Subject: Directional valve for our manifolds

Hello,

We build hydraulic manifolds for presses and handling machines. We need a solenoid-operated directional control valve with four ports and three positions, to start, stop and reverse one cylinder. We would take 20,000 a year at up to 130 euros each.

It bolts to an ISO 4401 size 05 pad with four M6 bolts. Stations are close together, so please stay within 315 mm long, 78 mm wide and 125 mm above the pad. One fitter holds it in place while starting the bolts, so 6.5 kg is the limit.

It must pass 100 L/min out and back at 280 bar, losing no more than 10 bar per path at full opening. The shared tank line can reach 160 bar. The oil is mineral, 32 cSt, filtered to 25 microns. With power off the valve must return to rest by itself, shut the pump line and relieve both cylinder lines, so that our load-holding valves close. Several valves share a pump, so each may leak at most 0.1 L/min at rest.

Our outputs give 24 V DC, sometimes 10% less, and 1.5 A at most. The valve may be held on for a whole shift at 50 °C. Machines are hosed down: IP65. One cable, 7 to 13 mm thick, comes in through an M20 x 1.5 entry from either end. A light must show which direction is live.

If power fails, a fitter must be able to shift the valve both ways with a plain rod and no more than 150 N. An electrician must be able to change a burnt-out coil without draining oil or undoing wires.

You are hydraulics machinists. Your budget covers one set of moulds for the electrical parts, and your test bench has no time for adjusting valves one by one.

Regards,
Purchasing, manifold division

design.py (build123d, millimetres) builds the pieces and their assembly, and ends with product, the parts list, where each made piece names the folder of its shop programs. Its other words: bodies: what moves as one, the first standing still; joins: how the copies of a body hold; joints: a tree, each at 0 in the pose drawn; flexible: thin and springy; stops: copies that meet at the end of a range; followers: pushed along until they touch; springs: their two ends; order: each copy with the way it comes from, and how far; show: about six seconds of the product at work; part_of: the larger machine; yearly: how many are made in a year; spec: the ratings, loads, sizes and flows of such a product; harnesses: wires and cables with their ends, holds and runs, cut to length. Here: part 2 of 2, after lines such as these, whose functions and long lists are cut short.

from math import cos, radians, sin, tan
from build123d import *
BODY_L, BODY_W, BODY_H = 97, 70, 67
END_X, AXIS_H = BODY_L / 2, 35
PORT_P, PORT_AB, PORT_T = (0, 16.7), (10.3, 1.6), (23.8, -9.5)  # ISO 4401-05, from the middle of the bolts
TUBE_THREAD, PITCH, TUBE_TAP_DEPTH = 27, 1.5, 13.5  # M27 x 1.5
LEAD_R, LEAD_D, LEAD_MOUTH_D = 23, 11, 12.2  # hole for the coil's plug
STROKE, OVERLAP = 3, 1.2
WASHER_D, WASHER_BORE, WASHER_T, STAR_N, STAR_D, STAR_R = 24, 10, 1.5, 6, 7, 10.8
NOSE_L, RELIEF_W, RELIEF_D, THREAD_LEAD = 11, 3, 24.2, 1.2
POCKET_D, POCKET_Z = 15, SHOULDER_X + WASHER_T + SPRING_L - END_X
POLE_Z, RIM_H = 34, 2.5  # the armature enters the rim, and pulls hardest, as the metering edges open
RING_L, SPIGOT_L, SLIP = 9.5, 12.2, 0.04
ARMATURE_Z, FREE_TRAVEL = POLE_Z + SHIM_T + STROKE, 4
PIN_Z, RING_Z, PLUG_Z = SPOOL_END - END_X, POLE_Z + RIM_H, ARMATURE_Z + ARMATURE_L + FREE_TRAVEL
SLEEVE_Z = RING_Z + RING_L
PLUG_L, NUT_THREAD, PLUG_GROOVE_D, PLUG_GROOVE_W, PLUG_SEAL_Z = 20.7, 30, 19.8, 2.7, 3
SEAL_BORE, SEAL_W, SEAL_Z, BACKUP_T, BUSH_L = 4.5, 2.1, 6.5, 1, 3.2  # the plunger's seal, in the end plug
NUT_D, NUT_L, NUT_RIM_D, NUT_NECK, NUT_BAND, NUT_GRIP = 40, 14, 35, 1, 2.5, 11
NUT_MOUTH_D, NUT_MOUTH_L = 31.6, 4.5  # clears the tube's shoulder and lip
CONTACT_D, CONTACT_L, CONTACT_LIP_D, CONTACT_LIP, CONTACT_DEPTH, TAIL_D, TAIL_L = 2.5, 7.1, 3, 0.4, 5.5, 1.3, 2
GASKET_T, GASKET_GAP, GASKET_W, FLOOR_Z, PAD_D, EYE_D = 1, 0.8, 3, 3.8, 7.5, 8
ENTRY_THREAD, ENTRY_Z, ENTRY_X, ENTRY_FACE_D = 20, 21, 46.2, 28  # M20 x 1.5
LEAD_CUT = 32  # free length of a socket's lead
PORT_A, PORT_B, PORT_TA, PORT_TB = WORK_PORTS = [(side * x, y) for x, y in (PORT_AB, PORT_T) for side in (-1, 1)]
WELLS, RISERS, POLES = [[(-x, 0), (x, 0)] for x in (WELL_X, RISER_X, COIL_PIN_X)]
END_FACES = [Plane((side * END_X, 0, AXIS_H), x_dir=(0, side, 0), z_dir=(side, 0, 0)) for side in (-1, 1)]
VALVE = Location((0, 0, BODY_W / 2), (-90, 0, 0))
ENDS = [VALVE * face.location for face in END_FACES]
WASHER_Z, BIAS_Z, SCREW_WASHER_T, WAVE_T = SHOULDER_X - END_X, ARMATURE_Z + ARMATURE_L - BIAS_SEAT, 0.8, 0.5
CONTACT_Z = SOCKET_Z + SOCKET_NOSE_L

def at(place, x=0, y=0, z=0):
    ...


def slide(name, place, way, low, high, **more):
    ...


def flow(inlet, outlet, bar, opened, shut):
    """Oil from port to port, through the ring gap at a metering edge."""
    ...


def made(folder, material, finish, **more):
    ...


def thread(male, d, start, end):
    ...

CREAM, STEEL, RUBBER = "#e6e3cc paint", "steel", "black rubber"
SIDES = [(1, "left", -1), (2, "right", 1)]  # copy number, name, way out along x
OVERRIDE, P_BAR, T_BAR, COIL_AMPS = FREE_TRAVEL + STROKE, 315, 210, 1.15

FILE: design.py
def fitted(n, out):
    """Steps that build one core tube and one coil aside."""
    outward, inward, pair = [out, 0, 0], [-out, 0, 0], (2 * n - 1, 2 * n)
    tube = {"group": f"tube {n}", "steps": [
        {"put": [f"Pole piece-{n}"]},
        {"put": [f"Gap ring-{n}"], "from": outward, "travel": 10},
        {"put": [f"Tube sleeve-{n}"], "from": outward, "travel": 10},  # the three are welded, then bored as one
        {"put": [f"Shim-{n}"], "from": outward, "travel": 55},
        {"group": f"armature {n}", "steps": [{"put": [f"Armature-{n}"]},
                                             *[{"put": [f"Guide ring-{k}"], "from": outward, "travel": 30} for k in pair]]},
        {"put": [f"@armature {n}"], "from": outward, "travel": 55},
        {"put": [f"Bias spring-{n}"], "from": outward, "travel": 35},
        {"group": f"plug {n}", "steps": [{"put": [f"End plug-{n}"]},
                                         {"put": [f"Back-up ring-{n}"], "from": inward, "travel": 15},
                                         {"put": [f"Plunger O-ring-{n}"], "from": inward, "travel": 15},
                                         {"put": [f"Seal bush-{n}"], "from": inward, "travel": 15},
                                         {"put": [f"Override plunger-{n}"], "from": inward, "travel": 25},
                                         {"put": [f"Plug O-ring-{n}"], "from": inward, "travel": 10}]},
        {"put": [f"@plug {n}"], "from": outward, "travel": 15},  # then the lip is rolled in
        {"put": [f"Push pin-{n}"], "from": inward, "travel": 55},
        {"put": [f"Tube O-ring-{n}"], "from": inward, "travel": 15}]}
    coil = {"group": f"coil {n}", "steps": [
        {"put": [f"Bobbin-{n}"]},
        {"put": [f"Coil pin-{k}" for k in pair], "from": inward, "travel": 10},
        {"put": [f"Winding-{n}"], "in_place": "wound"},
        {"put": [f"Yoke shell-{n}"], "from": outward, "travel": 70},
        {"put": [f"Flux washer-{pair[0]}"], "from": inward, "travel": 25},
        {"put": [f"Flux washer-{pair[1]}"], "from": outward, "travel": 10},
        {"put": [f"Coil casing-{n}"], "from": outward, "travel": 95},  # moulded in place, on a mandrel
        {"put": [f"Warning sign-{n}"], "from": [0, 1, 0], "travel": 15},
        {"put": [f"Coil O-ring-{n}"], "from": inward, "travel": 15}]}
    return [{"put": [f"Stop washer-{n}"], "from": outward, "travel": 25},
            {"put": [f"Centring spring-{n}"], "from": outward, "travel": 25},
            tube, {"put": [f"@tube {n}"], "from": outward, "travel": 30},
            coil, {"put": [f"@coil {n}"], "from": outward, "travel": 110},
            {"put": [f"Nut O-ring-{n}"], "from": outward, "travel": 20},
            {"put": [f"Coil nut-{n}"], "from": outward, "travel": 20}]


def socket_steps(n, out):
    """A socket takes its contacts and leads on the bench, and drops into its well."""
    contacts = {"put": [f"Socket contact-{k}" for k in (2 * n - 1, 2 * n)], "from": [out, 0, 0], "travel": 12}
    return [{"group": f"socket {n}", "steps": [{"put": [f"Coil socket-{n}"]}, contacts]},
            {"put": [f"@socket {n}"], "from": [0, 1, 0], "travel": 20}]


def socket_leads(n, side):
    """Two leads from a socket's contacts, through the box's floor, to its terminal on the board."""
    end, nets, tail = ENDS[n - 1], (("SOL_B", "COM"), ("COM", "SOL_A"))[n - 1], CONTACT_Z - CONTACT_L - TAIL_L / 2
    ends, runs, wires = {"board": {"board": "Terminal board-1", "ref": f"J{n + 1}", "by": "screw"}}, [], []
    for k, (x, _), net in zip((1, 2), POLES, nets):
        ends[f"contact {k}"] = {"on": f"Socket contact-{2 * n - 2 + k}", "by": "solder", "at": at(end, x, LEAD_R + TAIL_D / 2, tail),
                                "out": [0, 1, 0], "after": f"Socket contact-{2 * n - 2 + k}"}
        runs.append([f"contact {k}", LEAD_CUT, at(end, x, BODY_H - AXIS_H + FLOOR_Z, tail), "board"])
        wires.append([net, f"board.{k}", f"contact {k}.1", "AWG22 PTFE " + ("white" if net == "COM" else "black"), COIL_AMPS])
    return {"name": f"{side.capitalize()} coil leads", "after": "Terminal board-1", "ends": ends, "runs": runs, "wires": wires}


def from_top(name, count=1, travel=45):
    return {"put": [f"{name}-{k + 1}" for k in range(count)], "from": [0, 1, 0], "travel": travel}


product = {
    "name": "Solenoid directional control valve NG10",
    "yearly": 20000,
    "part_of": "hydraulic manifold",
    "pieces": {
        "Body": made("body", "ductile iron GJS-600", "cast iron",
                     threads=[thread(False, TUBE_THREAD, at(end.location), at(end.location, z=-TUBE_TAP_DEPTH)) for end in END_FACES]),
        "Spool": made("spool", "bearing steel 100Cr6", STEEL),
        "Stop washer": made("stop_washer", "steel DC01", STEEL),
        "Centring spring": made("centring_spring", "spring steel", STEEL),
        "Pole piece": made("pole_piece", "stainless steel 430", "stainless steel",
                           threads=[thread(True, TUBE_THREAD, [0, 0, -NOSE_L], [0, 0, -RELIEF_W])]),
        "Gap ring": made("gap_ring", "stainless steel 304", "stainless steel"),
        "Tube sleeve": made("tube_sleeve", "stainless steel 430", "stainless steel", set=True),
        "End plug": made("end_plug", "stainless steel 304", "stainless steel",
                         threads=[thread(True, NUT_THREAD, [0, 0, SPIGOT_L], [0, 0, PLUG_L])]),
        "Push pin": made("push_pin", "stainless steel 304", "stainless steel"),
        "Shim": made("shim", "brass C260", "brass"),
        "Armature": made("armature", "free-cutting steel 11SMnPb30", STEEL),
        "Bias spring": made("bias_spring", "stainless steel 304", "stainless steel"),  # spring-hard wire
        "Override plunger": made("override_plunger", "stainless steel 304", "stainless steel"),
        "Seal bush": made("seal_bush", "brass C360", "brass"),
        "Bobbin": made("bobbin", "PA6-GF30", "black plastic"),
        "Winding": made("winding", "copper winding", "copper"),
        "Coil pin": made("coil_pin", "brass C260", "tin"),
        "Yoke shell": made("yoke_shell", "mild steel S235", "zinc steel"),
        "Flux washer": made("flux_washer", "mild steel S235", "zinc steel"),
        "Coil casing": made("coil_casing", "BMC", CREAM),
        "Coil nut": made("coil_nut", "PA6-GF30", CREAM, threads=[thread(False, NUT_THREAD, [0, 0, NUT_MOUTH_L], [0, 0, NUT_L])]),
        "Coil socket": made("coil_socket", "PA6-GF30", "black plastic"),
        "Terminal box": made("terminal_box", "aluminium A380", CREAM),
        "Box gasket": made("box_gasket", "rubber NBR", RUBBER),
        "Terminal board": made("terminal_board", "FR4", "green"),
        "Lid gasket": made("lid_gasket", "foam", RUBBER),  # closed-cell NBR
        "Lid": made("lid", "PA6-GF30", CREAM),
        "Lamp window": made("lamp_window", "PC", "clear"),
        "Nameplate": made("nameplate", "aluminium 5052-H32", "aluminium"),
        "Port O-ring": {"bought": "ORING 12.42x1.78", "material": "rubber NBR"},
        "Tube O-ring": {"bought": "ORING 24x2", "material": "rubber FKM"},
        "Plug O-ring": {"bought": "ORING 19x2", "material": "rubber FKM"},
        "Plunger O-ring": {"bought": "ORING 2x1.5", "material": "rubber FKM"},
        "Back-up ring": {"bought": "split back-up ring 2 x 4.5 x 1", "material": "PTFE", "finish": "white plastic", "flexible": True},
        "Guide ring": {"bought": "split guide ring 23 x 19.9 x 4, bronze-filled PTFE", "material": "PTFE", "finish": "brown plastic",
                       "flexible": True},
        "Socket contact": {"bought": "press-in receptacle for 1.5 mm pins, with spring clip and solder tail, 8 A", "material": "brass C360",
                           "finish": "tin"},
        "Coil O-ring": {"bought": "ORING 58x1.5", "material": "rubber NBR"},
        "Nut O-ring": {"bought": "ORING 31x2", "material": "rubber NBR"},
        "Warning sign": {"bought": "self-adhesive hot-surface warning sign ISO 7010-W017, 25 mm, printed aluminium, to 150 °C",
                         "material": "aluminium 5052-H32", "finish": "#f2c200 paint"},
        "Box screw": {"bought": "ISO7045 M4x10"},
        "Board screw": {"bought": "ISO7045 M3x8"},
        "Lid screw": {"bought": "ISO7045 M3x12"},
        "Earth screw": {"bought": "ISO7045 M4x10"},
        "Earth spring washer": {"bought": "DIN137 M4"},
        "Earth washer": {"bought": "ISO7089 M4"},
        "Cable gland": {"bought": "cable gland M20 x 1.5 with sealing ring, cable 7 to 13 mm, nylon", "material": "PA6",
                        "finish": "light grey plastic", "grams": 13, "threads": [thread(True, ENTRY_THREAD, [0, 0, 0], [0, 0, -8])]},
        "Blanking plug": {"bought": "blanking plug M20 x 1.5 with sealing ring, nylon", "material": "PA6",
                          "finish": "light grey plastic", "grams": 4, "threads": [thread(True, ENTRY_THREAD, [0, 0, 0], [0, 0, -6])]},
    },
    "bodies": {
        "frame": ["Body-1"],
        "spool": ["Spool-1"],
        **{f"{side} pin": [f"Push pin-{n}"] for n, side, _ in SIDES},
        **{f"{side} armature": [f"Armature-{n}", f"Guide ring-{2 * n - 1}", f"Guide ring-{2 * n}"] for n, side, _ in SIDES},
        **{f"{side} washer": [f"Stop washer-{n}"] for n, side, _ in SIDES},
        **{f"{side} override": [f"Override plunger-{n}"] for n, side, _ in SIDES},
    },
    "joins": [
        *[[f"{a}-{n}", f"{b}-{n}", how] for n in (1, 2) for a, b, how in (
            # electron-beam butt seams through the whole wall, ground flush, their roots bored out
            ("Gap ring", "Pole piece", "weld"), ("Gap ring", "Tube sleeve", "weld"), ("Tube sleeve", "End plug", "crimp"),
            ("Seal bush", "End plug", "press"), ("Warning sign", "Coil casing", "glue"),
            ("Winding", "Bobbin", "linked"), *[("Coil casing", insert, "overmould") for insert in ("Bobbin", "Winding", "Yoke shell")])],
        *[[f"{a}-{k}", f"{b}-{(k + 1) // 2}", how] for k in (1, 2, 3, 4) for a, b, how in (
            ("Coil pin", "Bobbin", "press"), ("Coil pin", "Winding", "solder"), ("Coil pin", "Coil casing", "overmould"),
            ("Flux washer", "Coil casing", "overmould"), ("Socket contact", "Coil socket", "press"))],
        *[[f"Port O-ring-{k}", "Body-1", "press"] for k in range(1, 6)],  # held by the rubber's own spring in its recess
        ["Nameplate-1", "Lid-1", "glue"], ["Lamp window-1", "Lid-1", "glue"], ["Lamp window-2", "Lid-1", "glue"],
        ["Lid gasket-1", "Lid-1", "glue"],  # self-adhesive
    ],
    "joints": [
        slide("spool", at(VALVE, z=AXIS_H), 1, -STROKE, STROKE),
        *[slide(f"{side} washer", at(ENDS[n - 1], z=WASHER_Z), out, 0, STROKE) for n, side, out in SIDES],
        *[slide(f"{side} pin", at(ENDS[n - 1], z=POLE_Z), -out, -FREE_TRAVEL, STROKE) for n, side, out in SIDES],
        *[slide(f"{side} armature", at(ENDS[n - 1], z=SLEEVE_Z), -out, -FREE_TRAVEL, STROKE) for n, side, out in SIDES],
        *[slide(f"{side} override", at(ENDS[n - 1], z=PLUG_Z + SEAL_Z), -out, 0, OVERRIDE, after={"spool": -out * STROKE})
          for n, side, out in SIDES],
    ],
    "followers": [
        *[{"joint": f"{side} washer", "between": [f"Stop washer-{n}", "Spool-1"], "toward": -1} for n, side, _ in SIDES],
        *[{"joint": f"{side} pin", "between": [f"Push pin-{n}", "Spool-1"], "toward": 1} for n, side, _ in SIDES],
        *[{"joint": f"{side} armature", "between": [f"Armature-{n}", f"Push pin-{n}"], "toward": 1} for n, side, _ in SIDES],
    ],
    "stops": [
        *[{"joint": f"{side} armature", "at": STROKE, "between": [f"Armature-{n}", f"Shim-{n}"]} for n, side, _ in SIDES],
        *[{"joint": f"{side} washer", "at": 0, "between": [f"Stop washer-{n}", "Body-1"]} for n, side, _ in SIDES],
        *[{"joint": f"{side} override", "at": 0, "between": [f"Override plunger-{n}", f"End plug-{n}"]} for n, side, _ in SIDES],
        *[{"joint": f"{side} override", "at": OVERRIDE, "between": [f"Override plunger-{n}", f"Armature-{n}"]} for n, side, _ in SIDES],
    ],
    "springs": [
        *[{"copy": f"Centring spring-{n}", "from": [f"{side} washer", at(ENDS[n - 1], z=WASHER_Z + WASHER_T)],
           "to": ["frame", at(ENDS[n - 1], z=POCKET_Z)]} for n, side, _ in SIDES],
        *[{"copy": f"Bias spring-{n}", "from": [f"{side} armature", at(ENDS[n - 1], z=BIAS_Z)],
           "to": [f"{side} override", at(ENDS[n - 1], z=PLUG_Z)]} for n, side, _ in SIDES],
    ],
    "harnesses": [socket_leads(n, side) for n, side, _ in SIDES],
    "spec": {
        "mates": [["Body-1", "NG10 valve"]], "size": [286, 114, 70], "grams": 5900, "volts": 24, "watts": 28, "ip": 65,
        "work": [{"drive": "spool", "by": "motor", "out": "spool", "travel": 2 * STROKE, "newtons": 65, "rated": 130}],
        "loads": [{"in": "Body-1", "bar": P_BAR},
                  *[{"in": f"{wall}-{n}", "bar": T_BAR} for wall in ("Tube sleeve", "Gap ring") for n in (1, 2)]],
        "flows": [flow(PORT_P, PORT_B, P_BAR, STROKE, 0), flow(PORT_A, PORT_TA, T_BAR, STROKE, -STROKE),
                  flow(PORT_P, PORT_A, P_BAR, -STROKE, 0), flow(PORT_B, PORT_TB, T_BAR, -STROKE, STROKE)],
    },
    "order": [
        {"put": ["Body-1"]},
        {"put": ["Spool-1"], "from": [1, 0, 0], "travel": 95},
        *socket_steps(1, -1), *socket_steps(2, 1),
        from_top("Box gasket"), from_top("Terminal box"), from_top("Box screw", 4),
        from_top("Terminal board"), from_top("Board screw", 2),
        from_top("Earth washer"), from_top("Earth spring washer"), from_top("Earth screw"),
        *fitted(1, -1), *fitted(2, 1),
        {"put": ["Blanking plug-1"], "from": [-1, 0, 0], "travel": 110},
        {"put": ["Cable gland-1"], "from": [1, 0, 0], "travel": 110},
        {"group": "lid", "steps": [{"put": ["Lid-1"]}, from_top("Lamp window", 2, 25), from_top("Nameplate", 1, 10),
                                   {"put": ["Lid gasket-1"], "from": [0, -1, 0], "travel": 25}]},
        {"put": ["@lid"], "from": [0, 1, 0], "travel": 25}, from_top("Lid screw", 4, 20),
        {"put": [f"Port O-ring-{k}" for k in range(1, 6)], "from": [0, -1, 0], "travel": 10},
    ],
    "show": [
        {"light": True, "seconds": 0.3}, {"move": {"spool": STROKE}, "seconds": 0.7}, {"move": {"spool": -STROKE}, "seconds": 1.2},
        {"move": {"spool": 0}, "seconds": 0.7}, {"light": False, "seconds": 0.3},
        {"move": {"left override": FREE_TRAVEL}, "seconds": 0.8},
        {"move": {"left override": OVERRIDE, "spool": STROKE}, "seconds": 0.8},
        {"move": {"left override": 0, "spool": 0}, "seconds": 1.2},
    ],
}
